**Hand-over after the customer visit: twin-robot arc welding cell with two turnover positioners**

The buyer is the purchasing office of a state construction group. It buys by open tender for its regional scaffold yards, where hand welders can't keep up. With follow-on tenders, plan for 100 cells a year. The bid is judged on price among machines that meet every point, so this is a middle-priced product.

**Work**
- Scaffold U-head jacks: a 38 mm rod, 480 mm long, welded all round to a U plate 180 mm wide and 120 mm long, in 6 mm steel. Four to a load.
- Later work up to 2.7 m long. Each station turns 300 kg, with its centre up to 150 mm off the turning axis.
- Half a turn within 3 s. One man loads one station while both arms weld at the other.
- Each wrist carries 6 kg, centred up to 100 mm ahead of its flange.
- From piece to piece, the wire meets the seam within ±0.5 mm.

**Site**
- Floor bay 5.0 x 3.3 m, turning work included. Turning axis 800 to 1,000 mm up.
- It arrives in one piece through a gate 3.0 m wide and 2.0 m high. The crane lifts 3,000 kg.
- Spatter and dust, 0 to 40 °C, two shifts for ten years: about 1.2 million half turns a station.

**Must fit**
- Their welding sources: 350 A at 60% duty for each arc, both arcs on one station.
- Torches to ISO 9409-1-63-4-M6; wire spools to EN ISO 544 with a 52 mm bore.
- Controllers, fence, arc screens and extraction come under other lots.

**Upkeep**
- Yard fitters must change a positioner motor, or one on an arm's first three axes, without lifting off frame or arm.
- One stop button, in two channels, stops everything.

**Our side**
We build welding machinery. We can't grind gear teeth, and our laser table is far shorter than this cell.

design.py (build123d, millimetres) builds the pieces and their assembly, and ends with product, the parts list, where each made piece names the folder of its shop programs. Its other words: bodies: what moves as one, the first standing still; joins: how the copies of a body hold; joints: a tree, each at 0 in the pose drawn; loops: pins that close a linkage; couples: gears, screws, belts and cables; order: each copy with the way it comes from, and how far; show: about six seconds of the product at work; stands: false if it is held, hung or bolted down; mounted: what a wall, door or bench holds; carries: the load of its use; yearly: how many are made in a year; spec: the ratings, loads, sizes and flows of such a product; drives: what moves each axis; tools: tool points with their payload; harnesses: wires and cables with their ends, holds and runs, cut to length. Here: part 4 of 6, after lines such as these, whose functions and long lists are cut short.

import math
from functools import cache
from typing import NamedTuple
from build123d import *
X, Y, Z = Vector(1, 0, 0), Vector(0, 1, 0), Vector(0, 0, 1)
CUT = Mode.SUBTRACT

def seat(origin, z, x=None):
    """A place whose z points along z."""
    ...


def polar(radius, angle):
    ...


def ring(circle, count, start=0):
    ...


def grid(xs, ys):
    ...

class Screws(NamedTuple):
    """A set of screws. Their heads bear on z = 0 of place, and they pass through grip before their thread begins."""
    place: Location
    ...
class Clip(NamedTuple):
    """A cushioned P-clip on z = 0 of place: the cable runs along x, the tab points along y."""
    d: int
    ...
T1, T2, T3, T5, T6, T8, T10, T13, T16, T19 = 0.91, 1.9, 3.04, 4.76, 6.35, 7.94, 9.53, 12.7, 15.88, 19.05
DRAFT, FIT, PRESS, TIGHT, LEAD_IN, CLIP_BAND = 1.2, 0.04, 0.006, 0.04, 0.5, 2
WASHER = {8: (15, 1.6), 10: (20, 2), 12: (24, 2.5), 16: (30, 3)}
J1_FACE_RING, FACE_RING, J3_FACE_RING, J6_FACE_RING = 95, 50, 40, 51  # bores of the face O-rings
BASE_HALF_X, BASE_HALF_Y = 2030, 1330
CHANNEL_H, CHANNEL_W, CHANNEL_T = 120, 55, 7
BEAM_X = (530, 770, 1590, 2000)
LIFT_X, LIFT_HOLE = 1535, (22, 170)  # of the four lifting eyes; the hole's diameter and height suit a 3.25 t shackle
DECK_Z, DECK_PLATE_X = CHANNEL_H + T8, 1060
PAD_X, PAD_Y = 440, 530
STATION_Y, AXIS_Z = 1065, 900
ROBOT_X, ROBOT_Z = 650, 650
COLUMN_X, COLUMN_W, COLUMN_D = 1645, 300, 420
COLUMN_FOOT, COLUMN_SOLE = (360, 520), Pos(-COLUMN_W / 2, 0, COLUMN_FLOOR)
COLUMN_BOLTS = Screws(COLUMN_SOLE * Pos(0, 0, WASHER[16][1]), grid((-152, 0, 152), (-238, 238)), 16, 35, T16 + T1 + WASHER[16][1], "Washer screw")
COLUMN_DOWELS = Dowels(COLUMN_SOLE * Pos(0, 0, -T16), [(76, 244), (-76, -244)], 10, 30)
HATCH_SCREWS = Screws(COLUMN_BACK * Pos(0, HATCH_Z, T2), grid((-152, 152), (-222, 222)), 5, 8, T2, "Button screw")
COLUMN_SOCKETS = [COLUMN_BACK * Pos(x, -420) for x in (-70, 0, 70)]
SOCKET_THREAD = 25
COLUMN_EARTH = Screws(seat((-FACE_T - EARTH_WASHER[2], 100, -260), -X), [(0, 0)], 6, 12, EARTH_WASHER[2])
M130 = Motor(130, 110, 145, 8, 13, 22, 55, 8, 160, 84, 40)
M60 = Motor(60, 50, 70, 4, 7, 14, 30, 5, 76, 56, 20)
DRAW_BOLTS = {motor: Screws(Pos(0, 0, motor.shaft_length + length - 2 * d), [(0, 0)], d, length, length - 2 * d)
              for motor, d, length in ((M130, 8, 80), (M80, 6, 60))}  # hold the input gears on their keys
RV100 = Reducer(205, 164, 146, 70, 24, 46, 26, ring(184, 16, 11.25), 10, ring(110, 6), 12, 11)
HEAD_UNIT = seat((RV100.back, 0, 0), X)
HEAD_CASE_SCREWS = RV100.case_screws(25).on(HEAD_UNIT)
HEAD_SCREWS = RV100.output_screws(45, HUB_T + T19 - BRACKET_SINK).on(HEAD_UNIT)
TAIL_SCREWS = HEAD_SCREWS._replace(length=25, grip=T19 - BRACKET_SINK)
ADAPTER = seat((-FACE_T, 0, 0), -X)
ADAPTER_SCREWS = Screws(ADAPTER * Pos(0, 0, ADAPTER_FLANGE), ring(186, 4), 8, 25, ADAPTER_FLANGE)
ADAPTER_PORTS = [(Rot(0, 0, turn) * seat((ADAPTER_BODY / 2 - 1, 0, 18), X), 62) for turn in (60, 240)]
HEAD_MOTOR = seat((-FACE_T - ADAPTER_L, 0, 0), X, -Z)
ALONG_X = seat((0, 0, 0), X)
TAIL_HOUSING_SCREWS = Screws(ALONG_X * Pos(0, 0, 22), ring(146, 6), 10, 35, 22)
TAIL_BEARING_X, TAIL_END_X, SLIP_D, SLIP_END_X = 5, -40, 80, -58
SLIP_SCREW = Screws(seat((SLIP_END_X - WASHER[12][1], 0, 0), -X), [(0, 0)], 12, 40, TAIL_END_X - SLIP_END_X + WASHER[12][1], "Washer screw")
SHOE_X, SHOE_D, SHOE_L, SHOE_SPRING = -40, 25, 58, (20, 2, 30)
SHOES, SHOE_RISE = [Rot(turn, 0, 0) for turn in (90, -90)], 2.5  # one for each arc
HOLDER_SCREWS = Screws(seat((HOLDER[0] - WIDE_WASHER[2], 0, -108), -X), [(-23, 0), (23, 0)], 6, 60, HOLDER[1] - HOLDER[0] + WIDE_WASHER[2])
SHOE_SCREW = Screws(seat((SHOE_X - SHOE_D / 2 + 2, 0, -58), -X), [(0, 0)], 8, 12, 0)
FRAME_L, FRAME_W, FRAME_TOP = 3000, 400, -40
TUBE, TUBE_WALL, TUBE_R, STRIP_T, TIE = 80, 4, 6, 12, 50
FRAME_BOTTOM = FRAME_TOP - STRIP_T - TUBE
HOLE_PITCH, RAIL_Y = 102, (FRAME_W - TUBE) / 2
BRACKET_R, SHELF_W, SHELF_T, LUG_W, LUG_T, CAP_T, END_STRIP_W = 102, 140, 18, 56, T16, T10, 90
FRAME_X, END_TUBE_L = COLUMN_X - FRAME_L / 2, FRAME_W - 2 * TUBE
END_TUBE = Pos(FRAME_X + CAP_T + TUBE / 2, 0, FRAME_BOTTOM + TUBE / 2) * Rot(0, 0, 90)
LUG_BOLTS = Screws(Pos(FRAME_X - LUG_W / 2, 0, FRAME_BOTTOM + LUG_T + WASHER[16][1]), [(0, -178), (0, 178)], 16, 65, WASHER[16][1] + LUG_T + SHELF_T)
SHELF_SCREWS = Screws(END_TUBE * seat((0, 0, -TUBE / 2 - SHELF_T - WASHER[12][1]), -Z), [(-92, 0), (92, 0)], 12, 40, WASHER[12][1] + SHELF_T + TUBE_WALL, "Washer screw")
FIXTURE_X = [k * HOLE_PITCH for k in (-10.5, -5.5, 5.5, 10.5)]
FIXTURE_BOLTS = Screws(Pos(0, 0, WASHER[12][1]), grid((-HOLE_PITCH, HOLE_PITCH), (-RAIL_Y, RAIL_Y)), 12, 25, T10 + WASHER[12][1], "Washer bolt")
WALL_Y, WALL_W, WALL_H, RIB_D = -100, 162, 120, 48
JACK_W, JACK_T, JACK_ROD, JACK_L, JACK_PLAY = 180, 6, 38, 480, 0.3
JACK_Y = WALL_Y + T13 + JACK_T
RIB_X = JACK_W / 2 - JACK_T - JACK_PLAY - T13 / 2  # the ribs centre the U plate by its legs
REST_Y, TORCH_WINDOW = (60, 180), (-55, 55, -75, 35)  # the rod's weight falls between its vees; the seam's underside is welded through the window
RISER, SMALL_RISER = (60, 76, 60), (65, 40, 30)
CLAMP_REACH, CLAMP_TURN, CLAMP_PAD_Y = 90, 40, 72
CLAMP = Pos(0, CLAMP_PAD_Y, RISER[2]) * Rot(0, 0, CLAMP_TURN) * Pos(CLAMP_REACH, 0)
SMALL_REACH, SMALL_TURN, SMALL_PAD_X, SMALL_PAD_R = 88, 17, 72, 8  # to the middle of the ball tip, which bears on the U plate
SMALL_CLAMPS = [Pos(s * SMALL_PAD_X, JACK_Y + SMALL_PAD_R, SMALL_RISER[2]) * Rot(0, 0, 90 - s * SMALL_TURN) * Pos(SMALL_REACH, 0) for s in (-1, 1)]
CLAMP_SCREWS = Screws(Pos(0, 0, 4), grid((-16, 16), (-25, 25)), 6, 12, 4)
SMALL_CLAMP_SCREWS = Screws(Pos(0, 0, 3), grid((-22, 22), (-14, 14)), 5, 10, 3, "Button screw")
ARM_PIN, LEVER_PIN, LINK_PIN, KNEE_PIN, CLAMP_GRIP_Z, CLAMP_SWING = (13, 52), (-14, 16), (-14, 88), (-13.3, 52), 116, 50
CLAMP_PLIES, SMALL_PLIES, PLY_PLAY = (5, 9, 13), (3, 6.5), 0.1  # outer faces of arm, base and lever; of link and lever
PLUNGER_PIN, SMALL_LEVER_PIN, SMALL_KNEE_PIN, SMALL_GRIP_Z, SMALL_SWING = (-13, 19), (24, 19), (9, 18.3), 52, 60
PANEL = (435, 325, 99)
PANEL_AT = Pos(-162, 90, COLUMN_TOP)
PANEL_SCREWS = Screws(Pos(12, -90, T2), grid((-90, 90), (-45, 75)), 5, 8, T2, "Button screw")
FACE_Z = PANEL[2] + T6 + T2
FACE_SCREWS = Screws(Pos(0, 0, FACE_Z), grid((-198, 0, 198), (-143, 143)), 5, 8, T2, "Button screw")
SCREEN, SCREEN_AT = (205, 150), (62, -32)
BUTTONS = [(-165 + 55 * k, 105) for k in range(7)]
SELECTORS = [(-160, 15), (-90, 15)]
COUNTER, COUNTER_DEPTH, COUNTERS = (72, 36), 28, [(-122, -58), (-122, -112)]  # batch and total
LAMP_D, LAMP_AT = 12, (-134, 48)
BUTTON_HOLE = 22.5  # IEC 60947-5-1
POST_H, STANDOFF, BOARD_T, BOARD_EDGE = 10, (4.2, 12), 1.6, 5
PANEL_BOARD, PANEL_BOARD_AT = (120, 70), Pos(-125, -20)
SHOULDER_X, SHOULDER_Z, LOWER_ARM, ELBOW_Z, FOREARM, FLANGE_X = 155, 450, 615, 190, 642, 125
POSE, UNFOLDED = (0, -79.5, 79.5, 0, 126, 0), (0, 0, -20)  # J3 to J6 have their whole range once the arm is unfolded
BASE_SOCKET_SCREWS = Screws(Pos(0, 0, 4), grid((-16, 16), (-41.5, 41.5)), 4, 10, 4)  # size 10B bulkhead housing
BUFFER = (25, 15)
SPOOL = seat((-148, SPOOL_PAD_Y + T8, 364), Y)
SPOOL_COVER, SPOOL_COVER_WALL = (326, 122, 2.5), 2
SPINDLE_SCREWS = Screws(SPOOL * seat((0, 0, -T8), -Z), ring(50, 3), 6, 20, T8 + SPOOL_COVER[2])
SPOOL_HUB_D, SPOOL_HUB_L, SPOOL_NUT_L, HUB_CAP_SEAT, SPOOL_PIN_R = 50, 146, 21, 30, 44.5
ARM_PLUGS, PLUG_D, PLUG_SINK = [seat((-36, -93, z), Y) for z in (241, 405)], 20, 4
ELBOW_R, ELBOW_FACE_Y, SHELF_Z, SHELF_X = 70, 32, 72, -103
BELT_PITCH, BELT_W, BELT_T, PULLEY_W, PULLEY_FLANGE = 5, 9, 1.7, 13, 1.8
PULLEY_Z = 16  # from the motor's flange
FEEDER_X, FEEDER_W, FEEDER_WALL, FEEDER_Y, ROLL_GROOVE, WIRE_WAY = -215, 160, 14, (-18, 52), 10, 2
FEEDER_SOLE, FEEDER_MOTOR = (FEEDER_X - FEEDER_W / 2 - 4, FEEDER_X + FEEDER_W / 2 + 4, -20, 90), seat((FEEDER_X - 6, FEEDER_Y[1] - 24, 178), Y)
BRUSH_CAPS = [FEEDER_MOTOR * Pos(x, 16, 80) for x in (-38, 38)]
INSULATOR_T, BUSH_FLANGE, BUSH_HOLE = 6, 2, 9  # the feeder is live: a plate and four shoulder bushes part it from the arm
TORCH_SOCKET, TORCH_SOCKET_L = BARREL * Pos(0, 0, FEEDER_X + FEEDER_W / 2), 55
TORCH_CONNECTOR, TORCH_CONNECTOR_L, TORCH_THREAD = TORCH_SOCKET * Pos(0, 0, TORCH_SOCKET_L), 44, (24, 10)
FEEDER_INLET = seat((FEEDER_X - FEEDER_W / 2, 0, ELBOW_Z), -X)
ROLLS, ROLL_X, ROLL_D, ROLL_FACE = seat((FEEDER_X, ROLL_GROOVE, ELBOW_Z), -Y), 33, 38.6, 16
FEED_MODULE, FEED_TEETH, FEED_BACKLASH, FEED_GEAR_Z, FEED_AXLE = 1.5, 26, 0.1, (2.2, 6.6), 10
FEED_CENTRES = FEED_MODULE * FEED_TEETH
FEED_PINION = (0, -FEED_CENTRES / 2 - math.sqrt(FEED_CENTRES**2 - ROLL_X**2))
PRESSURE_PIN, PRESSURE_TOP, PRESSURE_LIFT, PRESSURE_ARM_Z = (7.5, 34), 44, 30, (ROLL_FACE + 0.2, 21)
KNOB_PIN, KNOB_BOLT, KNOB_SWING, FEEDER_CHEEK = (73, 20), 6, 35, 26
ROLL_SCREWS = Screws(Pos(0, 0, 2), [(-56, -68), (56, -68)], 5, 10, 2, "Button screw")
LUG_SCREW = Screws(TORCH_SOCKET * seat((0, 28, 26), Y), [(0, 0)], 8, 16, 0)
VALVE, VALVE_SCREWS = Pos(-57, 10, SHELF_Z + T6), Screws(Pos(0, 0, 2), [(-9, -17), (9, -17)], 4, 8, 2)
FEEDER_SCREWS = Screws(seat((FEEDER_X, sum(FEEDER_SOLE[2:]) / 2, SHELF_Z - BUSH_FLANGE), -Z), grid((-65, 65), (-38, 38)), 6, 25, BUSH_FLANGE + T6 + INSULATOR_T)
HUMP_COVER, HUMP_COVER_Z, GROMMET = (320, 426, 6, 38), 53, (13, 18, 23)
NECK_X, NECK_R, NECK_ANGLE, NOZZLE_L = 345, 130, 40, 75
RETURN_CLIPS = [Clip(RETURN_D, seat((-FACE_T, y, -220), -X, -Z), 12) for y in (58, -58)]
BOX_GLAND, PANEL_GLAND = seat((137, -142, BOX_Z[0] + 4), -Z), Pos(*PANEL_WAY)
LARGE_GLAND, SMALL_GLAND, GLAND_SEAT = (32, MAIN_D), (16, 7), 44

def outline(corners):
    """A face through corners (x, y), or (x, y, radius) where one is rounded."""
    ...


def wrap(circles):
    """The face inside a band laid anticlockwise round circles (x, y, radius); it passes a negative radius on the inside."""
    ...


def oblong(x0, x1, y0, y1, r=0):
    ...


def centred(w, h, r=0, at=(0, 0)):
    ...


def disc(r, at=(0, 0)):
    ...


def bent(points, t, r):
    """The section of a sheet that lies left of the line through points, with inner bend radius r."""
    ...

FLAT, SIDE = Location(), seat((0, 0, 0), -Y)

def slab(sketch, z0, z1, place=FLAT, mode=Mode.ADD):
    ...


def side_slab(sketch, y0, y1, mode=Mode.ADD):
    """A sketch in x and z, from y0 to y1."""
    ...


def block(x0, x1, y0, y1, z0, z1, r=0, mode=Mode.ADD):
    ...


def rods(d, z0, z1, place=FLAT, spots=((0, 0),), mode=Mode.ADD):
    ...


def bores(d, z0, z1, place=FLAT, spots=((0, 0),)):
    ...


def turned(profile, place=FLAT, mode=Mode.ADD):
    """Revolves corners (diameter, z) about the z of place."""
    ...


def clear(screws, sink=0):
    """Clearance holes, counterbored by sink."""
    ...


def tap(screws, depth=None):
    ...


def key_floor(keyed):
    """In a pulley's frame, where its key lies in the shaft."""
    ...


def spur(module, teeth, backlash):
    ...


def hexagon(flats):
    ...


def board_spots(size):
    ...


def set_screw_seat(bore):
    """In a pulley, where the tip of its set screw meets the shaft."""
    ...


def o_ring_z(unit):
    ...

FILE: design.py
def make_gas_valve():
    with BuildPart() as p:
        block(-16, 16, -22, 11, 0, VALVE_SCREWS.grip, 2)
        block(-16, 16, -11, 11, 0, 24, 2)
        turned([(0, 24), (28, 24), (28, 58, 2), (10, 58), (10, 64), (0, 64)])
        rods(12, -22, 0, ALONG_X, [(0, 16)])
        rods(12, -18, 0, SIDE, [(0, 16)])
        clear(VALVE_SCREWS)
    return p.part


def make_gas_inlet():
    with BuildPart() as p:
        rods(12, -10, 14)
        slab(hexagon(17), 0, 5)
        bores(4, -10, 14)
    return p.part


def make_wire_guide():
    with BuildPart() as p:
        turned([(0, -T8), (12, -T8), (12, 28), (10, 30), (0, 30)])
        slab(hexagon(17), 0, 7)
        bores(3, -T8, 30)
    return p.part


def make_gland(thread, bore):
    with BuildPart() as p:
        turned([(0, -7), (thread, -7), (thread, 21, 3), (0, 21)])
        for z0, z1 in ((0, 4), (8, 16)):
            slab(hexagon(thread + 4), z0, z1)
        bores(bore, -7, 21)
    return p.part


def make_cable_bush():
    with BuildPart() as p:
        turned([(21, -6), (23, -8), (SOCKET_THREAD, -8), (SOCKET_THREAD, 0), (28, 0), (28, 5), (24, 5), (21, 2)])
    return p.part


def make_grommet():
    bore, hole, d = GROMMET
    with BuildPart() as p:
        turned([(bore, -2), (d, -2), (d, 0), (hole, 0), (hole, T2), (d, T2), (d, T2 + 2), (bore, T2 + 2)])
    return p.part


def neck_end():
    return Pos(NECK_X + 20, 0, -NECK_R) * Rot(0, NECK_ANGLE, 0) * Pos(0, 0, NECK_R) * ALONG_X


def make_torch_neck():
    with BuildPart() as p:
        rods(16, NECK_X, NECK_X + 20, ALONG_X)
        revolve(ALONG_X * Pos(0, 0, NECK_X + 20) * disc(8), Axis((NECK_X + 20, 0, -NECK_R), Y), NECK_ANGLE)
    return p.part


def make_gas_nozzle():
    with BuildPart() as p:
        turned([(0, 0), (22, 0), (22, NOZZLE_L - 22), (17, NOZZLE_L), (14, NOZZLE_L), (14, NOZZLE_L - 20), (6, NOZZLE_L - 20), (5, NOZZLE_L), (0, NOZZLE_L)])
    return p.part


def make_wire_feeder():
    floor, half = SHELF_Z + T6 + INSULATOR_T, FEEDER_W / 2
    with BuildPart() as p:
        block(*FEEDER_SOLE, floor, floor + 16, 5)
        side_slab(oblong(FEEDER_X - half, FEEDER_X + half, floor + 12, 240, 10), *FEEDER_Y)
        side_slab(oblong(FEEDER_X - half + FEEDER_WALL, FEEDER_X + half - FEEDER_WALL, floor + 22, 250, 6), FEEDER_Y[0], ROLL_GROOVE, CUT)
        slab(oblong(-half, half, FEEDER_CHEEK, 60), 0, 40, ROLLS, CUT)
        turned([(0, 24), (152, 24), (152, 36), (140, 38), (136, 62, 8), (74, 70), (70, 92, 8), (0, 92)], FEEDER_MOTOR)  # printed-armature motor
        for place in BRUSH_CAPS:
            rods(28, -16, 0, place)
            bores(28, 0, 14, place)
            bores(16, -10, 0, place)
        for s in (-1, 1):  # forks of the swing bolts
            fork_at = ROLLS * Pos(s * KNOB_PIN[0], KNOB_PIN[1], ROLL_GROOVE)
            slab(oblong(-8, 8, -5.5, 8), -KNOB_BOLT / 2 - 0.2, KNOB_BOLT / 2 + 0.2, fork_at, CUT)
            rods(4, -4, 4, fork_at)
        bores(FEED_AXLE + 0.1, -12, 0, ROLLS, [FEED_PINION])
        bores(FEED_AXLE + 4.1, -12.1, -7.9, ROLLS, [FEED_PINION])
        tap(ROLL_SCREWS.on(ROLLS))
        tap(FEEDER_SCREWS)
        bores(16, -FEEDER_WALL, 0, TORCH_SOCKET)
        bores(12, -FEEDER_WALL, 0, FEEDER_INLET)
    return p.part


def make_cap(d, h, shank, length):
    with BuildPart() as p:
        turned([(0, -length), (shank, -length), (shank, 0), (d, 0), (d - 2, h, h / 3), (0, h)])
    return p.part


def make_feed_plate():
    half, (x, y), back = FEEDER_W / 2 - FEEDER_WALL - 2, PRESSURE_PIN, PRESSURE_ARM_Z[0] - 0.1
    with BuildPart() as p:
        slab(oblong(-half, half, -80, 40, 6), 0, 2)
        for s in (-1, 1):
            turned([(0, 2), (FEED_AXLE, 2), (FEED_AXLE, back), (16, back), (15, 22), (0, 22)], Pos(s * ROLL_X, -FEED_CENTRES / 2))
            turned([(0, 2), (8, 2), (8, back), (6, back), (6, PRESSURE_ARM_Z[1] + 0.1), (9, PRESSURE_ARM_Z[1] + 0.1), (9, 23), (0, 23)], Pos(s * x, y))
        block(-27, 27, -79, -63, 2, 3, 2)  # rating plate
        block(-6, 6, -5, 5, 2, ROLL_GROOVE + 6, 2)
        rods(6, 12 - ROLL_X, ROLL_X - 12, ALONG_X, [(0, ROLL_GROOVE)])
        bores(WIRE_WAY, 12 - ROLL_X, ROLL_X - 12, ALONG_X, [(0, ROLL_GROOVE)])
        bores(FEED_AXLE + 1, 0, 2, spots=[FEED_PINION])
        clear(ROLL_SCREWS)
    return p.part


def make_feed_pinion():
    with BuildPart() as p:  # on the output shaft of the motor's gearbox
        slab(spur(FEED_MODULE, FEED_TEETH, FEED_BACKLASH), *FEED_GEAR_Z)
        turned([(0, -12), (FEED_AXLE + 4, -12), (FEED_AXLE + 4, -8), (FEED_AXLE, -8), (FEED_AXLE, 4), (16, 4), (16, 10), (0, 10)])
        slab(hexagon(10), 10, 14)
    return p.part


def feed_roll(tread):
    bore, back = FEED_AXLE + 0.1, FEED_GEAR_Z[0]
    turned([(0, back), (30, back), (30, 7), *tread, (0, ROLL_FACE)])
    bores(bore, 0, ROLL_FACE)
    bores(bore + 4, 0, back + 2.1)


def make_drive_roll():
    vee = 0.65  # for 1.2 mm wire
    with BuildPart() as p:
        slab(spur(FEED_MODULE, FEED_TEETH, FEED_BACKLASH), *FEED_GEAR_Z)
        feed_roll([(ROLL_D, 7), (ROLL_D, ROLL_GROOVE - vee), (ROLL_D - 2 * vee, ROLL_GROOVE), (ROLL_D, ROLL_GROOVE + vee), (ROLL_D, ROLL_FACE)])
    return p.part


def make_pressure_roll():
    with BuildPart() as p:  # a flat idler, which the wire turns
        feed_roll([(FEED_CENTRES - 1.2, z) for z in (7, ROLL_FACE)])
    return p.part


def make_pressure_arm():
    (x, y), (back, face), (knob, _), top = PRESSURE_PIN, PRESSURE_ARM_Z, KNOB_PIN, PRESSURE_TOP
    tip, floor = outline([(56, top - 10), (knob + 5, top - 10), (knob + 5, top - 2), (knob, top), (56, top)]), FEED_GEAR_Z[0]
    with BuildPart() as p:
        slab(wrap([(x, y, 7), (ROLL_X, FEED_CENTRES / 2, 12), (58, top - 6, 5), (ROLL_X - 8, top - 4, 8)]), back, face)
        slab(tip, 3, face)
        block(knob - KNOB_BOLT / 2 - 0.1, knob + 6, 0, top, ROLL_GROOVE - KNOB_BOLT / 2 - 0.2, ROLL_GROOVE + KNOB_BOLT / 2 + 0.2, mode=CUT)
        turned([(0, floor), (FEED_AXLE + 4, floor), (FEED_AXLE + 4, floor + 2), (FEED_AXLE, floor + 2), (FEED_AXLE, face), (14, face), (13, face + 3), (0, face + 3)],
               Pos(ROLL_X, FEED_CENTRES / 2))
        bores(6.1, back, face, spots=[PRESSURE_PIN])
    return p.part


def make_inlet_pressure_arm():
    with BuildPart() as p:
        add(make_pressure_arm())
        mirror(about=Plane.YZ, mode=Mode.REPLACE)
    return p.part


def make_pressure_knob():
    sole = PRESSURE_TOP - KNOB_PIN[1]
    with BuildPart() as p:
        rods(10, -KNOB_BOLT / 2, KNOB_BOLT / 2)
        turned([(0, 3), (KNOB_BOLT - 0.2, 3), (KNOB_BOLT - 0.2, sole), (18, sole), (18, sole + 18), (22, sole + 18), (24, sole + 50, 3), (0, sole + 50)], seat((0, 0, 0), Y))
        bores(4.1, -4, 4)
    return p.part


def make_torch_socket():
    (thread, length), face, tip = TORCH_THREAD, TORCH_SOCKET_L, -31
    with BuildPart() as p:  # its nose takes the wire straight from the last nip
        turned([(0, tip), (4, tip), (10, -FEEDER_WALL), (16, -FEEDER_WALL), (16, 0), (34, 0), (34, 14), (26, 14), (26, 38), (32, 38), (32, face),
                (thread, face), (thread, face + length), (0, face + length)])
        block(-15, 15, -15, 15, 14, 38, 3)
        rods(16, -28, 0, SIDE, [(0, 26)])
        tap(LUG_SCREW.on(TORCH_SOCKET.inverse()))
        bores(WIRE_WAY, tip, face + length)
    return p.part


def make_torch_connector():
    (thread, length), end = TORCH_THREAD, TORCH_CONNECTOR_L
    with BuildPart() as p:
        turned([(thread, 0), (38, 0), (38, 18), (34, 20), (28, end), (WIRE_WAY, end), (WIRE_WAY, length + 3), (thread, length + 3)])
        bores(4, 0, 20, spots=ring(40, 12))
    return p.part


def make_spool_spindle():
    with BuildPart() as p:
        turned([(0, 0), (72, 0), (72, 15), (20, 15), (20, 100), (28, 100), (28, 108), (0, 108)])
        tap(SPINDLE_SCREWS.on((SPOOL * Pos(0, 0, SPOOL_COVER[2])).inverse()))
    return p.part


def make_spool_hub():
    with BuildPart() as p:  # for spools with a 52 mm bore, 103 wide, EN ISO 544
        turned([(20.1, 15), (104, 15), (104, 21), (SPOOL_HUB_D, 21), (SPOOL_HUB_D, SPOOL_HUB_L - 1), (SPOOL_HUB_D - 2, SPOOL_HUB_L), (0, SPOOL_HUB_L), (0, 109), (28.2, 109),
                (28.2, 100), (20.1, 100)])
        rods(9, 21, 35, spots=[(SPOOL_PIN_R, 0)])  # driving pin
        bores(HUB_CAP_SEAT, SPOOL_HUB_L - 6, SPOOL_HUB_L)
    return p.part


def make_spool_nut():
    with BuildPart() as p:  # it comes off to change the spool
        rods(76, 0, SPOOL_NUT_L)
        bores(18, 0, SPOOL_NUT_L, spots=ring(84, 8))
        bores(SPOOL_HUB_D, 0, SPOOL_NUT_L)
    return p.part


def make_empty_spool():
    with BuildPart() as p:
        turned([(52, 0), (270, 0), (270, 6), (140, 6), (140, 94), (270, 94), (270, 100), (262, 100), (262, 97), (136, 97), (136, 100), (130, 100), (130, 60),
                (60, 60), (60, 100), (52, 100)])
        with Locations((0, 0, 98)), PolarLocations(99.5, 36):
            Box(65, 2.5, 4)
        with Locations((0, 0, 78)), PolarLocations(47.5, 6):
            Box(37, 2.5, 38)
        rods(16, 60, 100, spots=[polar(SPOOL_PIN_R, -60)])
        bores(10, 70, 100, spots=[polar(SPOOL_PIN_R, -60)])  # for the hub's driving pin
    return p.part


def make_clip(d):
    mid = d / 2 + CLIP_BAND
    with BuildPart() as p:
        rods(d + 2 * CLIP_BAND, -7, 7, ALONG_X, [(0, mid)])
        block(-7, 7, -2, d / 2 + 16, 0, CLIP_BAND)
        bores(d, -7, 7, ALONG_X, [(0, mid)])
        clear(Clip(d, FLAT).screw)
    return p.part


def make_buffer():
    with BuildPart() as p:
        turned([(0, -10), (6, -10), (6, 0), (BUFFER[0], 0), (BUFFER[0] - 3, BUFFER[1], 3), (0, BUFFER[1])])
    return p.part


def make_eyebolt():
    with BuildPart() as p:
        turned([(0, -17), (10, -17), (10, 0), (25, 0), (22, 8), (0, 8)])
        with Locations(SIDE * Pos(0, 24)):
            Torus(17.5, 5)
    return p.part


def make_grease_nipple():
    with BuildPart() as p:
        turned([(0, -5), (6, -5), (6, 4), (4, 6), (6.5, 8), (4, 11), (0, 11)])
        slab(hexagon(7), 0, 3)
    return p.part


def make_core_plug():
    with BuildPart() as p:
        turned([(0, -6), (PLUG_D, -6), (PLUG_D, 0), (24, 0), (23, 3), (0, 3)])
        block(-7, 7, -1, 1, 1, 3, mode=CUT)
    return p.part


def make_base_socket(male):
    with BuildPart() as p:
        slab(centred(43, 93, 4), 0, 4)
        slab(centred(43, 73, 5), 4, 28)
        slab(centred(34, 64, 2), -16, 0)
        slab(centred(36, 66, 3), 18, 28, mode=CUT)
        slab(centred(27, 50, 2), 18, 36)
        if male:
            slab(centred(24, 47, 1), 22, 36, mode=CUT)
        rods(4, 18, 34, spots=grid((-13.5, 13.5), (28.5 if male else -28.5,)))  # code pins
        for s in (-1, 1):
            for side in (-1, 1):
                rods(7, side * 21, side * 26, ALONG_X, [(s * 22, 12)])
                slab(wrap([(s * 22, 12, 7), (s * 52, 30, 5)]), side * 23, side * 25, ALONG_X)
            rods(7, -24, 24, ALONG_X, [(s * 52, 30)])
        clear(BASE_SOCKET_SCREWS)
    return p.part


def make_round_socket(d):
    with BuildPart() as p:
        turned([(0, -8), (SOCKET_THREAD, -8), (SOCKET_THREAD, 0), (d, 5), (d, 24), (d - 4, 24), (d - 4, 12), (0, 12)])
        slab(hexagon(28), 0, 5)
    return p.part


def make_blanking_plug():
    with BuildPart() as p:
        rods(SOCKET_THREAD, -8, 0)
        slab(hexagon(28), 0, 4)
    return p.part


def make_board_post():
    with BuildPart() as p:
        slab(hexagon(5.5), 0, POST_H)
        rods(3, -6, 0)
        bores(3, 2, POST_H)
    return p.part


def make_standoff():
    with BuildPart() as p:
        rods(STANDOFF[0], 0, STANDOFF[1])
        bores(3, 0, STANDOFF[1])
    return p.part


def pin(d, half, *spots, mode=Mode.ADD):
    rods(d, -half, half, SIDE, spots, mode)


def rivet(d, half, *spots):
    """Through plies that end at half, with a head on each side."""
    face = half + PLY_PLAY
    side = [(d, face), (1.6 * d, face), (1.1 * d, face + 0.3 * d), (0, face + 0.3 * d)]
    for spot in spots:
        turned(side + [(across, -y) for across, y in side[::-1]], SIDE * Pos(*spot))


def cheeks(sketch, y0, y1, mode=Mode.ADD):
    for side in (-1, 1):
        side_slab(sketch, side * (y0 + PLY_PLAY), side * y1, mode)


def make_clamp_base():
    (x, z), (arm, base, lever), top = LEVER_PIN, CLAMP_PLIES, ARM_PIN[1] + 14
    with BuildPart() as p:
        slab(centred(58, 68, 4), 0, CLAMP_SCREWS.grip)
        cheeks(outline([(-28, 1), (28, 1), (28, top, 13), (0, top, 10), (-4, 34, 8), (-28, 24, 4)]), arm, base)
        cheeks(outline([(1, 10, 3), (22, 10, 3), (22, top - 24, 3), (4, top - 24, 3)]), base - 1.1, base, CUT)  # pressed panel
        cheeks(oblong(x - 14, x - 10, 1, z + 14), arm, lever)  # stops the lever shut
        pin(5, lever, tuple(Vector(LEVER_PIN) + Vector(12.5, 34).rotate(Axis.Z, -CLAMP_SWING))[:2])  # and open
        cheeks(disc(6.5, ARM_PIN), base - 1.1, base, CUT)
        pin(8, base, ARM_PIN)
        rivet(7, lever, LEVER_PIN)
        clear(CLAMP_SCREWS)
    return p.part


def make_clamp_lever():
    (x, z), (_, base, lever), crank = LEVER_PIN, CLAMP_PLIES, LINK_PIN[1] + 10
    with BuildPart() as p:  # two cheeks, cranked together under the grip
        cheeks(outline([(x - 10, z - 10, 9), (x + 10, z - 10, 9), (x + 10, crank), (x - 10, crank), (x - 12, crank - 12, 12), (x - 24, crank - 30, 5), (x - 10, crank - 56, 12)]),
               base, lever)
        slab(outline([(-lever, crank), (lever, crank), (4, crank + 10), (4, CLAMP_GRIP_Z), (-4, CLAMP_GRIP_Z), (-4, crank + 10)]), x - 10, x + 10, ALONG_X)
        pin(7.1, lever, LEVER_PIN, LINK_PIN, mode=CUT)
    return p.part


def make_clamp_link():
    arm, base, lever = CLAMP_PLIES
    with BuildPart() as p:
        cheeks(wrap([(*KNEE_PIN, 7), (*LINK_PIN, 7)]), arm, base)
        pin(7, base, KNEE_PIN)
        rivet(7, lever, LINK_PIN)
    return p.part


def make_clamp_arm():
    (x, z), (arm, base, _) = ARM_PIN, CLAMP_PLIES
    spindle, pad = Pos(-CLAMP_REACH, 0), (WALL_H + JACK_ROD) / 2 - RISER[2]
    with BuildPart() as p:
        side_slab(outline([(-42, z - 9), (x + 9, z - 9, 9), (x + 9, z + 9, 9), (-42, z + 9)]), -arm, arm)
        block(-CLAMP_REACH - 14, -39, -base, base, z - 10, z + 10, 6)
        block(12 - CLAMP_REACH, -46, -arm, arm, z - 10, z + 10, 3, CUT)
        turned([(0, pad), (20, pad), (16, pad + 10), (8, pad + 10), (8, z + 28), (6, z + 30), (0, z + 30)], spindle)
        for s in (-1, 1):
            slab(centred(21, 2 * base + 4, 2), z + s * 6, z + s * 12, spindle)
            slab(hexagon(13), z + s * 12, z + s * 18.5, spindle)
        pin(8.1, arm, ARM_PIN, mode=CUT)
        pin(7.1, arm, KNEE_PIN, mode=CUT)
    return p.part


def make_small_clamp_base():
    (x, z), (knee, knee_z), (link, lever) = SMALL_LEVER_PIN, SMALL_KNEE_PIN, SMALL_PLIES
    with BuildPart() as p:
        slab(centred(64, 39, 4), 0, SMALL_CLAMP_SCREWS.grip)
        side_slab(outline([(-32, 1), (-8, 1), (-22, z - 8), (-22, z), (-32, z)]), -8, 8)
        turned([(10.1, -48), (16, -48), (18, -46), (18, -22), (10.1, -22)], seat((0, 0, z), X))
        bores(10.1, -48, -22, ALONG_X, [(0, z)])
        side_slab(outline([(x - 7, 1), (x + 7, 1), (x + 7, z + 7, 7), (x - 7, z + 7, 7)]), -link, link)
        rivet(5, lever, SMALL_LEVER_PIN)
        block(knee - 3, knee + 2, -lever, lever, 0, knee_z - 7)  # stops the lever shut
        clear(SMALL_CLAMP_SCREWS)
    return p.part


def make_small_clamp_lever():
    (x, z), (link, lever) = SMALL_LEVER_PIN, SMALL_PLIES
    with BuildPart() as p:
        cheeks(wrap([(*SMALL_KNEE_PIN, 7), (x, z, 7.5), (x, z + 16, 5.5)]), link, lever)
        slab(outline([(-lever, z + 17), (lever, z + 17), (lever, z + 22), (2.5, z + 28), (2.5, SMALL_GRIP_Z), (-2.5, SMALL_GRIP_Z), (-2.5, z + 28), (-lever, z + 22)]),
             x - 5, x + 5, ALONG_X)
        pin(5.1, lever, SMALL_LEVER_PIN, SMALL_KNEE_PIN, mode=CUT)
    return p.part


def make_small_clamp_link():
    link, lever = SMALL_PLIES
    with BuildPart() as p:
        side_slab(wrap([(*PLUNGER_PIN, 5), (*SMALL_KNEE_PIN, 5)]), -link, link)
        rivet(5, lever, PLUNGER_PIN, SMALL_KNEE_PIN)
    return p.part


def make_small_clamp_plunger():
    (x, z), (link, lever), tip, r = PLUNGER_PIN, SMALL_PLIES, -SMALL_REACH, SMALL_PAD_R
    with BuildPart() as p:
        turned([(0, tip - r), (2 * r, tip - r, r), (2 * r, tip + 5), (7, tip + 5), (7, tip + 22), (10, tip + 22), (10, x - 6), (0, x - 6)], seat((0, 0, z), X))
        slab(hexagon(12), tip + 17, tip + 22, seat((0, 0, z), X))
        cheeks(outline([(x - 8, z - 5), (x + 5, z - 5, 5), (x + 5, z + 5, 5), (x - 8, z + 5)]), link, lever)
        pin(5.1, lever, PLUNGER_PIN, mode=CUT)
    return p.part


def make_grip(d, length):
    with BuildPart() as p:
        turned([(0, 0), (0.92 * d, 0), (0.84 * d, 0.15 * length), (d, length, 0.45 * d), (0, length)])
    return p.part


def make_u_head_jack():
    half = JACK_W / 2
    thread = [(d, z + dz) for z in range(160, int(JACK_Y + JACK_L) - 12, 12) for d, dz in ((JACK_ROD, 0), (JACK_ROD - 4, 4), (JACK_ROD, 8))]
    with BuildPart() as p:
        slab(bent([(half, JACK_Y - 52), (half, JACK_Y), (-half, JACK_Y), (-half, JACK_Y - 52)], JACK_T, 3), 0, WALL_H)
        turned([(0, JACK_Y), (JACK_ROD, JACK_Y), *thread, (JACK_ROD, JACK_Y + JACK_L), (28, JACK_Y + JACK_L), (28, JACK_Y + 2), (0, JACK_Y + 2)], seat((0, 0, WALL_H / 2), Y))
    return p.part


def pilot_device():
    turned([(0, -T2 - 14), (BUTTON_HOLE - 0.1, -T2 - 14), (BUTTON_HOLE - 0.1, 0), (30, 0), (29, 8), (0, 8)])
    block(-7, 7, -8, 8, -42, -T2 - 14)


def make_push_button():
    with BuildPart() as p:
        pilot_device()
        turned([(0, 8), (23, 8), (23, 13, 2), (0, 13)])
    return p.part


def make_stop_button():
    with BuildPart() as p:
        pilot_device()
        turned([(0, 8), (20, 8), (20, 14), (40, 14), (40, 25, 6), (0, 27)])
    return p.part


def make_pilot_lamp():
    with BuildPart() as p:
        turned([(0, -26), (LAMP_D, -26), (LAMP_D, 0), (16, 0), (16, 4), (13, 4), (12, 13, 4), (0, 13)])
    return p.part


def make_selector():
    with BuildPart() as p:
        pilot_device()
        block(-4, 4, -13, 13, 8, 24, 3)
    return p.part


def make_screen_clamp():
    with BuildPart() as p:
        slab(centred(*SCREEN, 3), -8, 0)
        slab(centred(SCREEN[0] - 12.1, SCREEN[1] - 12.1), -8, 0, mode=CUT)
    return p.part


def make_panel_unit(size, body, depth):
    with BuildPart() as p:
        slab(centred(*size, 3), 0, 5)
        slab(centred(0.8 * size[0], 0.7 * size[1]), 4, 5, mode=CUT)
        slab(centred(size[0] - body[0] - 0.1, size[1] - body[1] - 0.1), -depth, 0)
    return p.part


# ---------------------------------------------------------------- Copies, bodies, joints and the order of assembly

BASE = "base"
places, bodies = {}, {BASE: []}
joins, joints, loops, couples, drives, tools, order, harnesses = [], [], [], [], [], [], [], []
TURN = Rot(0, 0, 180)
STATIONS = {"front": Pos(0, -STATION_Y, AXIS_Z), "rear": Pos(0, STATION_Y, AXIS_Z)}
HEAD_COLUMN, TAIL_COLUMN = Pos(-COLUMN_X, 0), Pos(COLUMN_X, 0) * TURN
ROBOTS = {"left": Pos(-ROBOT_X, 0, ROBOT_Z), "right": Pos(ROBOT_X, 0, ROBOT_Z) * TURN}


def point(place, at=(0, 0, 0)):
    return [round(v, 3) for v in (place * Pos(*at)).position]


def heading(place, way=Z):
    return [round(v, 6) for v in (place * Pos(*way)).position - place.position]

class Bench(NamedTuple):
    """Puts copies on one body, in that body's frame, and notes the steps."""
    steps: list
    body: str
    frame: Location
    through: tuple = ()

    def place(self, piece, at=FLAT, body=None):
        places.setdefault(piece, []).append(self.frame * at)
        name = f"{piece}-{len(places[piece])}"
        bodies.setdefault(body or self.body, []).append(name)
        return name

    def step(self, names, way=None, travel=40):
        if not way or not self.steps:
            self.steps.append({"put": names})
        elif self.through:
            self.steps.append({"put": names, "path": [heading(self.frame, move) for move in (Vector(way) * travel, *self.through)]})
        else:
            self.steps.append({"put": names, "from": heading(self.frame, way), "travel": travel})

    def via(self, *moves):
        """For what comes in through an opening: the further moves, outward."""
        return self._replace(through=moves)

    def fit(self, piece, at=FLAT, way=Z, travel=40, body=None, **join):
        """One copy, which comes from way in its own frame."""
        name = self.place(piece, at, body)
        self.step([name], heading(at, way), travel)
        joins.extend([name, other, kind] for kind, others in join.items() for other in others)
        return name

    def screw(self, screws, travel=0, washer=None):
        """On the arms and frames, screws and set screws go in with thread locker."""
        if washer:
            self.step([self.place(washer, screws.place * seat((*spot, 0), -Z)) for spot in screws.spots], heading(screws.place), 10)
        names = [self.place(f"{screws.kind} M{screws.d}x{screws.length}", screws.place * Pos(*spot)) for spot in screws.spots]
        self.step(names, heading(screws.place), travel or screws.length + 2)
        return names

    def dowels(self, dowels, pressed_into):
        names = [self.place(f"Dowel {dowels.d}x{dowels.length}", dowels.place * Pos(*spot, -dowels.length / 2)) for spot in dowels.spots]
        self.step(names, heading(dowels.place), dowels.length + 4)
        joins.extend([name, pressed_into, "press"] for name in names)

    def at(self, place):
        return self._replace(frame=self.frame * place)

    def clips(self, clips):
        holds = {}
        for name, clip in clips.items():
            place = self.frame * clip.place
            holds[name] = {"by": self.fit(f"Cable clip {clip.d}", clip.place, travel=10), "at": point(place, (0, 0, clip.d / 2 + CLIP_BAND)), "along": heading(place, X)}
            self.screw(clip.screw, clip.length + clip.d + 4)
        return holds

    def gland(self, size, at):
        return {"by": self.fit(f"Gland {size[0]}", at, travel=10), "at": point(self.frame * at, (0, 0, 7)), "along": heading(self.frame * at)}

    def plugs(self, ports):
        for at, _ in ports:
            self.fit("Grease plug", at, travel=12)

    def aside(self):
        return self._replace(steps=[])

    def bring(self, name, group, way, travel):
        self.steps.append({"group": name, "steps": group.steps})
        self.step(["@" + name], way, travel)

    def hinge(self, name, moves, at, **more):
        self.joint("hinge", name, moves, at, **more)

    def joint(self, kind, name, moves, at, **more):
        joints.append({"name": name, "type": kind, "on": self.body, "moves": moves, "at": point(self.frame * at), "axis": heading(self.frame * at), **more})

    def unit(self, parts, at, way=Z, travel=40, turns=(0, 0, 0)):
        names = [self.place(piece, at * Rot(0, 0, turn), body) for (piece, body), turn in zip(parts.items(), turns)]
        self.step(names, heading(at, way), travel)
        return names

    def motor(self, size, at, rotor, travel=60):
        self.hinge(rotor, rotor, at)
        return self.unit({f"Motor {size}": self.body, f"Rotor {size}": rotor}, at, -Z, travel)

    def bearing(self, size, at, inner, outer, way=Z):
        return self.unit({f"Bearing {size} inner": inner, f"Bearing {size} outer": outer}, at, way, 40)

    def pulley(self, piece, bore, at, body, way):
        name = self.fit(piece, at, way, 20, body)
        self.fit("Set screw M4x4", at * set_screw_seat(bore) * Pos(0, 0, 4), Z, 30, body)
        return name

    def key(self, keyed, pulley_at, body):
        self.fit("Key 4x4x10", pulley_at * key_floor(keyed), Z, 8, body)

    def geared_motor(self, name, size, motor, at, rotor, gear, unit_at):
        """The input gear is bolted to its motor on the bench, and the two go into the reducer together."""
        w = self.aside()
        parts, gear = w.motor(size, at, rotor), w.fit(gear, unit_at, heading(unit_at.inverse() * at), 60, rotor)
        w._replace(body=rotor).screw(DRAW_BOLTS[motor].on(at))
        self.bring(f"{name} motor", w, heading(at, -Z), 150)
        return parts, gear

    def board(self, piece, size, at):
        name = self.fit(piece, at * Pos(0, 0, POST_H), travel=20)
        self.screw(Screws(at * Pos(0, 0, POST_H + BOARD_T), board_spots(size), 3, 6, BOARD_T))
        return name


def geared(follows, drive, ratio, between, **more):
    couples.append({"follows": follows, "drive": drive, "ratio": ratio, "between": between, **more})


def belted(follows, drive, between, belt):
    couples.append({"follows": follows, "drive": drive, "between": between, "belt": belt})


def driven(joint, motor, rated, peak, speed, **more):
    drives.append({"joint": joint, "by": motor, "rated": rated, "peak": peak, "speed": speed, "brake": True, **more})


def build_base():
    """MAG fillet and plug welds throughout."""
    b = Bench(order, BASE, FLAT)
    rails = [b.place("Side rail", turn * Pos(0, -BASE_HALF_Y) * Rot(0, 0, 90)) for turn in (FLAT, TURN)]
    b.step(rails[:1])
    beams = {s * x: b.fit("Cross beam", Pos(s * x, 0) * Rot(0, 0, 90 + 90 * s) * Pos(-CHANNEL_W / 2, 0), travel=130, weld=rails) for s in (-1, 1) for x in BEAM_X}
    spines = {0: [b.fit("Middle spine", way=Y, travel=BASE_HALF_Y, weld=[beams[-BEAM_X[0]], beams[BEAM_X[0]]])]}
    for s, turn in ((-1, TURN), (1, FLAT)):
        spines[s * DECK_PLATE_X] = [b.fit(piece, turn * Pos((near + far) / 2, 0), Y * s, BASE_HALF_Y, weld=[beams[s * near], beams[s * far]])
                                    for piece, near, far in zip(("Pedestal spine", "Outer spine"), BEAM_X, BEAM_X[1:])]
    b.step(rails[1:], Y)
    for x, y in grid((-DECK_PLATE_X, 0, DECK_PLATE_X), (-1, 1)):
        b.fit("Deck plate", Pos(x, y * BASE_HALF_Y / 2, CHANNEL_H), weld=[rails[y > 0], beams[x - DECK_PLATE_X // 2], beams[x + DECK_PLATE_X // 2], *spines[x]])
    for rail, turn in zip(rails, (FLAT, TURN)):
        for x in (-LIFT_X, LIFT_X):
            b.fit("Lifting eye", turn * Pos(x, -BASE_HALF_Y), -Y, weld=[rail])
    for s, column in ((-1, HEAD_COLUMN), (1, TAIL_COLUMN)):
        under = [beams[s * x] for x in BEAM_X[2:]]
        b.fit("Deck end plate", Pos(s * (BASE_HALF_X - PAD_X / 2), 0, CHANNEL_H), weld=under)
        for station in STATIONS.values():
            b.fit("Column pad", station * column, weld=under)
    for (side, robot), plates in zip(ROBOTS.items(), ((1, 2), (5, 6))):
        w = b.at(robot).aside()
        foot = w.fit("Pedestal foot", Pos(0, 0, DECK_Z - ROBOT_Z), weld=[f"Deck plate-{k}" for k in plates])
        tube = w.fit("Pedestal tube", Pos(0, 0, DECK_Z + T13 - ROBOT_Z), weld=[foot])
        w.fit("Pedestal top", weld=[tube])
        b.bring(f"{side} pedestal", w, Z, 40)


def build_column(name, b, plate, roof):
    w = b.aside()
    foot = w.fit("Column foot")
    face = w.fit(plate, weld=[foot])
    walls = [w.fit("Column wall", Pos(0, s * (COLUMN_D - T6) / 2), weld=[foot, face]) for s in (-1, 1)]
    top = w.fit(roof, weld=[face, *walls])
    w.fit("Column back", way=-X, weld=[foot, top, *walls])
    b.step([b.place("Column shim", COLUMN_SOLE * Pos(x, y, -T16) * (FLAT if y > 0 else TURN)) for x, y in COLUMN_BOLTS.spots], Z, 10)
    b.bring(name, w, Z, 40)
    b.screw(COLUMN_BOLTS)
    return foot


def build_bracket(name, b, screws):
    w = b.aside()
    w.fit("Bracket shelf", way=X, weld=[w.fit("Drop bracket")])
    b.bring(name, w, X, 30)
    b.screw(screws, 200)


def pin_seat(spot):
    return seat((spot[0], 0, spot[1]), Y)


def build_clamp(name, b, kind, jaw, screws, pins, grip_z, swing):
    """The lever turns on the first pin and drives the jaw through a link between the other two."""
    link, moved = f"{name} link", f"{name} {jaw}"
    parts = [b.place(f"{kind} {part}", body=body) for part, body in (("base", b.body), ("lever", name), ("link", link), (jaw, moved))]
    b.step([*parts, b.place(f"{kind} grip", Pos(pins[0][0], 0, grip_z), name)], Z, 60)
    b.screw(screws)
    b.hinge(name, name, pin_seat(pins[0]), range=[0, swing], holds_by=parts[:2])
    b._replace(body=name).hinge(link, link, pin_seat(pins[1]))
    b.hinge(moved, moved, pin_seat(ARM_PIN)) if jaw == "arm" else b.joint("slide", moved, moved, seat(pin_seat(PLUNGER_PIN).position, X))
    loops.append({"between": [link, moved], "at": point(b.frame * pin_seat(pins[2])), "axis": heading(b.frame, Y)})


def build_fixture(name, b, loaded):
    w = b.aside()
    plate = w.fit("Fixture plate")
    wall = w.fit("Fixture wall", Pos(0, WALL_Y), weld=[plate])
    for x in (-RIB_X, RIB_X):
        w.fit("Fixture rib", Pos(x, WALL_Y), -Y, weld=[plate, wall])
    rests = [w.fit("Rod rest", Pos(0, y), weld=[plate]) for y in REST_Y]
    w.fit("Clamp riser", CLAMP, weld=[plate])
    for at in SMALL_CLAMPS:
        w.fit("Small riser", at, weld=[plate])
    b.bring(name, w, Z, 40)
    b.screw(FIXTURE_BOLTS)
    if loaded:
        b.fit("U head jack", travel=130, rests=[plate, *rests])  # the three toggle clamps press it there
    build_clamp(f"{name} rod clamp", b.at(CLAMP), "Toggle clamp", "arm", CLAMP_SCREWS, (LEVER_PIN, LINK_PIN, KNEE_PIN), CLAMP_GRIP_Z, CLAMP_SWING)
    for k, at in enumerate(SMALL_CLAMPS, 1):
        build_clamp(f"{name} plate clamp {k}", b.at(at), "Small clamp", "plunger", SMALL_CLAMP_SCREWS, (SMALL_LEVER_PIN, SMALL_KNEE_PIN, PLUNGER_PIN), SMALL_GRIP_Z, SMALL_SWING)


def build_station(side, station):
    table, rotor, joint = f"{side} frame", f"{side} rotor", f"{side} turn"
    head, tail = Bench(order, BASE, station * HEAD_COLUMN), Bench(order, BASE, station * TAIL_COLUMN)

    head_foot = build_column(f"{side} head column", head, "Head plate", "Panel roof" if side == "front" else "Column roof")
    _, carrier = head.unit({"Turn reducer case": BASE, "Turn reducer carrier": table}, HEAD_UNIT, Z, 100)
    head.screw(HEAD_CASE_SCREWS)
    head.fit("Turn O ring", HEAD_UNIT * Pos(0, 0, o_ring_z(RV100)), -Z, 20)
    head.fit("Oil seal 38", ADAPTER * seat((0, 0, 30), -Z), -Z, 60, press=[head.fit("Motor adapter", ADAPTER, travel=80)])  # its lip faces the grease
    head.screw(ADAPTER_SCREWS)
    head.at(ADAPTER).plugs(ADAPTER_PORTS)
    motor, gear = head.geared_motor(joint, "2 kW", M130, HEAD_MOTOR, rotor, "Turn input gear", HEAD_UNIT)
    head.screw(M130.screws(25).on(HEAD_MOTOR))
    earth = head.screw(COLUMN_EARTH, washer="Earth washer")[0]
    w = head._replace(body=table).aside()
    w.fit("Head hub", HEAD_UNIT)
    w.fit(f"Face O ring {FACE_RING}", HEAD_UNIT, -Z, 10)
    head.bring(f"{side} hub", w, X, 40)
    build_bracket(f"{side} head bracket", head._replace(body=table), HEAD_SCREWS)
    head.hinge(joint, table, HEAD_UNIT, range=[-360, 360])
    geared(rotor, joint, 153, [gear, carrier], unit=True)
    driven(joint, motor, 1000, 2500, 78)

    tail_foot = build_column(f"{side} tail column", tail, "Tail plate", "Column roof")
    tail.fit("Tail housing", ALONG_X)
    tail.screw(TAIL_HOUSING_SCREWS, 100)
    shaft = tail.fit("Tail shaft", ALONG_X, travel=100, body=table)
    inner, _ = tail.bearing("22210", ALONG_X * Pos(0, 0, TAIL_BEARING_X), table, BASE, -Z)
    joins.append([inner, shaft, "press"])
    tail.fit("Return ring", ALONG_X, -Z, 60, table)
    tail._replace(body=table).screw(SLIP_SCREW)
    for k, (turn, clip, at) in enumerate(zip(SHOES, RETURN_CLIPS, COLUMN_SOCKETS[::2]), 1):
        b = tail.at(turn)
        w = b.aside()
        w.fit("Shoe holder")
        w.fit("Shoe spring", Pos(SHOE_X, 0, -SLIP_D / 2 - SHOE_L - SHOE_SPRING[2]), travel=60)
        w.fit("Return shoe", Pos(SHOE_X, 0, -SLIP_D / 2))
        b.bring(f"{side} weld return {k}", w, -X, 60)
        b.screw(HOLDER_SCREWS, washer="Wide washer")
        wire_return(f"{side} weld return {k}", tail.frame, turn, at, b.screw(SHOE_SCREW)[0], tail.clips({"clip": clip}), tail.fit("Weld socket", at))
    tail.fit("Blanking plug", COLUMN_SOCKETS[1])
    build_bracket(f"{side} tail bracket", tail._replace(body=table), TAIL_SCREWS)
    head.dowels(COLUMN_DOWELS, head_foot)  # once the two brackets turn on one axis
    tail.dowels(COLUMN_DOWELS, tail_foot)

    b = Bench(order, table, station)
    w, mid = b.aside(), FRAME_BOTTOM + TUBE / 2
    rails = [w.place("Frame rail", Pos(0, y, mid)) for y in (-RAIL_Y, RAIL_Y)]
    w.step(rails[:1])
    columns, tubes = {"head": HEAD_COLUMN, "tail": TAIL_COLUMN}, {}
    for name, column in columns.items():
        t = w.at(column * END_TUBE).aside()
        tubes[name] = t.fit("Frame end", weld=rails)
        t.fit("Nut bar", way=X, travel=END_TUBE_L, weld=[tubes[name]])
        w.bring(f"{side} {name} end", t, Z, 90)
    w.fit("Frame tie", Pos(0, 0, FRAME_BOTTOM + TUBE_R + TIE / 2) * Rot(0, 0, 90), travel=90, weld=rails)
    w.step(rails[1:], Y)
    strips = [w.fit("Rail strip", Pos(0, y, FRAME_TOP), weld=[rail]) for y, rail in zip((-RAIL_Y, RAIL_Y), rails)]
    for name, column in columns.items():
        strip = w.fit("End strip", column * Pos(FRAME_X + END_STRIP_W / 2, 0, FRAME_TOP) * Rot(0, 0, 90), weld=[tubes[name], *strips])
        cap = w.fit("Frame cap", column * Pos(FRAME_X, 0, mid), -X, weld=[*rails, *strips, strip])
        w.fit("Frame lug", column, -X, weld=[cap])
    b.bring(table, w, Z, 260)
    for column in columns.values():
        bolts = LUG_BOLTS.on(column)
        b.screw(bolts, washer="Washer M16")
        under = [bolts.place * seat((*spot, -bolts.grip), -Z) for spot in bolts.spots]
        b.step([b.place("Washer M16", at) for at in under], -Z, 32)
        b.step([b.place("Nut M16", at * Pos(0, 0, WASHER[16][1])) for at in under], -Z, 30)
        b.screw(SHELF_SCREWS.on(column))
    for k, x in enumerate(FIXTURE_X, 1):
        at = Pos(x, 0, FRAME_TOP + T10) * (FLAT if side == "front" else TURN)
        build_fixture(f"{side} fixture {k}", b.at(at), side == "front")
    tools.append({"on": strips[0], "at": point(station, (0, 0, FRAME_TOP)), "payload_kg": 300})

    sockets = [head.fit(piece, at) for piece, at in zip(("Round socket", "Encoder socket"), COLUMN_SOCKETS)]
    if side == "front":
        build_panel(head.at(PANEL_AT), head.frame, head.fit("Panel socket", COLUMN_SOCKETS[2]))
    else:
        head.fit("Blanking plug", COLUMN_SOCKETS[2])
    wire_station(side, head.frame, motor[0], sockets, earth)
    for column in (head, tail):
        column.fit("Column hatch", way=-X)
        column.screw(HATCH_SCREWS)


def build_panel(b, column, socket):
    w = b.aside()
    tray = w.fit("Panel tray")
    for spot in board_spots(PANEL_BOARD):
        w.fit("Standoff", PANEL_BOARD_AT * Pos(*spot), -Z, 15, press=[tray])
    ends = [w.fit("Panel end", Pos(s * (PANEL[0] - T2) / 2, 0), X * s, weld=[tray]) for s in (-1, 1)]
    w.fit("Panel rim", weld=[tray, *ends])
    b.bring("panel box", w, Z, 40)
    b.screw(PANEL_SCREWS)
    gland = b.gland(SMALL_GLAND, PANEL_GLAND)
    board = b.board("Panel board", PANEL_BOARD, PANEL_BOARD_AT * Pos(0, 0, STANDOFF[1] - POST_H))
    w = b.aside()
    face = w.fit("Panel face")
    kinds = ["Green button", "White button", "Red button", "Stop button", "Green button", "White button", "Green button", *["Selector switch"] * 2, "Pilot lamp", *["Piece counter"] * 2]
    devices = {w.fit(kind, Pos(*spot, FACE_Z), travel=50, clamp=[face]): spot for kind, spot in zip(kinds, [*BUTTONS, *SELECTORS, LAMP_AT, *COUNTERS])}
    devices[w.fit("Touch screen", Pos(*SCREEN_AT, FACE_Z))] = SCREEN_AT
    w.fit("Screen clamp", Pos(*SCREEN_AT, FACE_Z - T2), -Z, 60)
    b.bring("panel face", w, Z, 60)
    b.screw(FACE_SCREWS)
    wire_panel(b.frame, column, devices, board, gland, socket)


def link_frames(foot):
    turret = foot * Rot(0, 0, POSE[0])
    arm = turret * Pos(SHOULDER_X, 0, SHOULDER_Z) * Rot(0, POSE[1], 0)
    elbow = arm * Pos(0, 0, LOWER_ARM) * Rot(0, POSE[2], 0)
    forearm = elbow * Pos(0, 0, ELBOW_Z) * Rot(POSE[3], 0, 0)
    wrist = forearm * Pos(FOREARM, 0, 0) * Rot(0, POSE[4], 0)
    return [foot, turret, arm, elbow, forearm, wrist, wrist * Rot(POSE[5], 0, 0)]


def belt_seat(motor, wheel):
    """On the motor's pulley, x toward the driven one."""
    toward = (motor.inverse() * wheel).position
    return motor * seat((0, 0, PULLEY_Z + (PULLEY_W - BELT_W) / 2), Z, (toward.X, toward.Y, 0))


def build_belt_motor(b, name, size, at):
    motor = b.motor(size, at, name, 40)
    b.screw(M60.screws(12).on(at))
    return motor, b.pulley("Motor pulley", M60.shaft, at * Pos(0, 0, PULLEY_Z), name, Z)


def sealed_reducer(b, axis, unit, at, links, turns):
    w = b.aside()
    parts = w.unit({f"{axis} {part}": link for part, link in links.items()}, at, turns=turns)
    w.fit(f"{axis} O ring", at * Pos(0, 0, o_ring_z(unit)), -Z, 20, links["reducer case"])
    return w, parts


def in_mesh(spot):
    """The place at spot of a drive roll whose teeth lie in the gaps of the feed pinion."""
    toward = math.degrees(math.atan2(spot[1] - FEED_PINION[1], spot[0] - FEED_PINION[0]))
    return Pos(*spot) * Rot(0, 0, 2 * toward + 180 + 180 / FEED_TEETH)


def build_feeder(side, elbow):
    b, feed, middle = elbow.at(ROLLS), f"{side} wire feed", Pos(0, 0, ROLL_GROOVE)
    parts = [case := elbow.place("Wire feeder"), b.place("Feed plate"), pinion := b.place("Feed pinion", Pos(*FEED_PINION), feed)]
    b.hinge(feed, feed, Pos(*FEED_PINION))
    driven(feed, [case, pinion], 3, 8, 890, brake=False)  # 18 m of wire a minute
    for s, where, piece in ((-1, "inlet", "Inlet pressure arm"), (1, "outlet", "Pressure arm")):
        drive, idler, lever, latch = (f"{side} {where} {word}" for word in ("drive roll", "pressure roll", "pressure arm", "knob"))
        low = in_mesh((s * ROLL_X, -FEED_CENTRES / 2))
        high, eye = Pos(s * ROLL_X, FEED_CENTRES / 2), (s * KNOB_PIN[0], KNOB_PIN[1], ROLL_GROOVE)
        parts += [b.place("Drive roll", low, drive), b.place("Pressure roll", high, idler), b.place(piece, body=lever), b.place("Pressure knob", Pos(*eye), latch)]
        lower, _, *catch = parts[-4:]
        b.hinge(drive, drive, low * middle)
        b.hinge(latch, latch, seat(eye, Z * -s), range=[0, KNOB_SWING], holds_by=catch)
        b.hinge(lever, lever, seat((s * PRESSURE_PIN[0], PRESSURE_PIN[1], sum(PRESSURE_ARM_Z) / 2), Z * s), range=[0, PRESSURE_LIFT], holds_by=catch, after={latch: KNOB_SWING})
        b._replace(body=lever).hinge(idler, idler, high * middle)
        geared(drive, feed, -1, [lower, pinion])
    elbow.step(parts, Z)
    return case
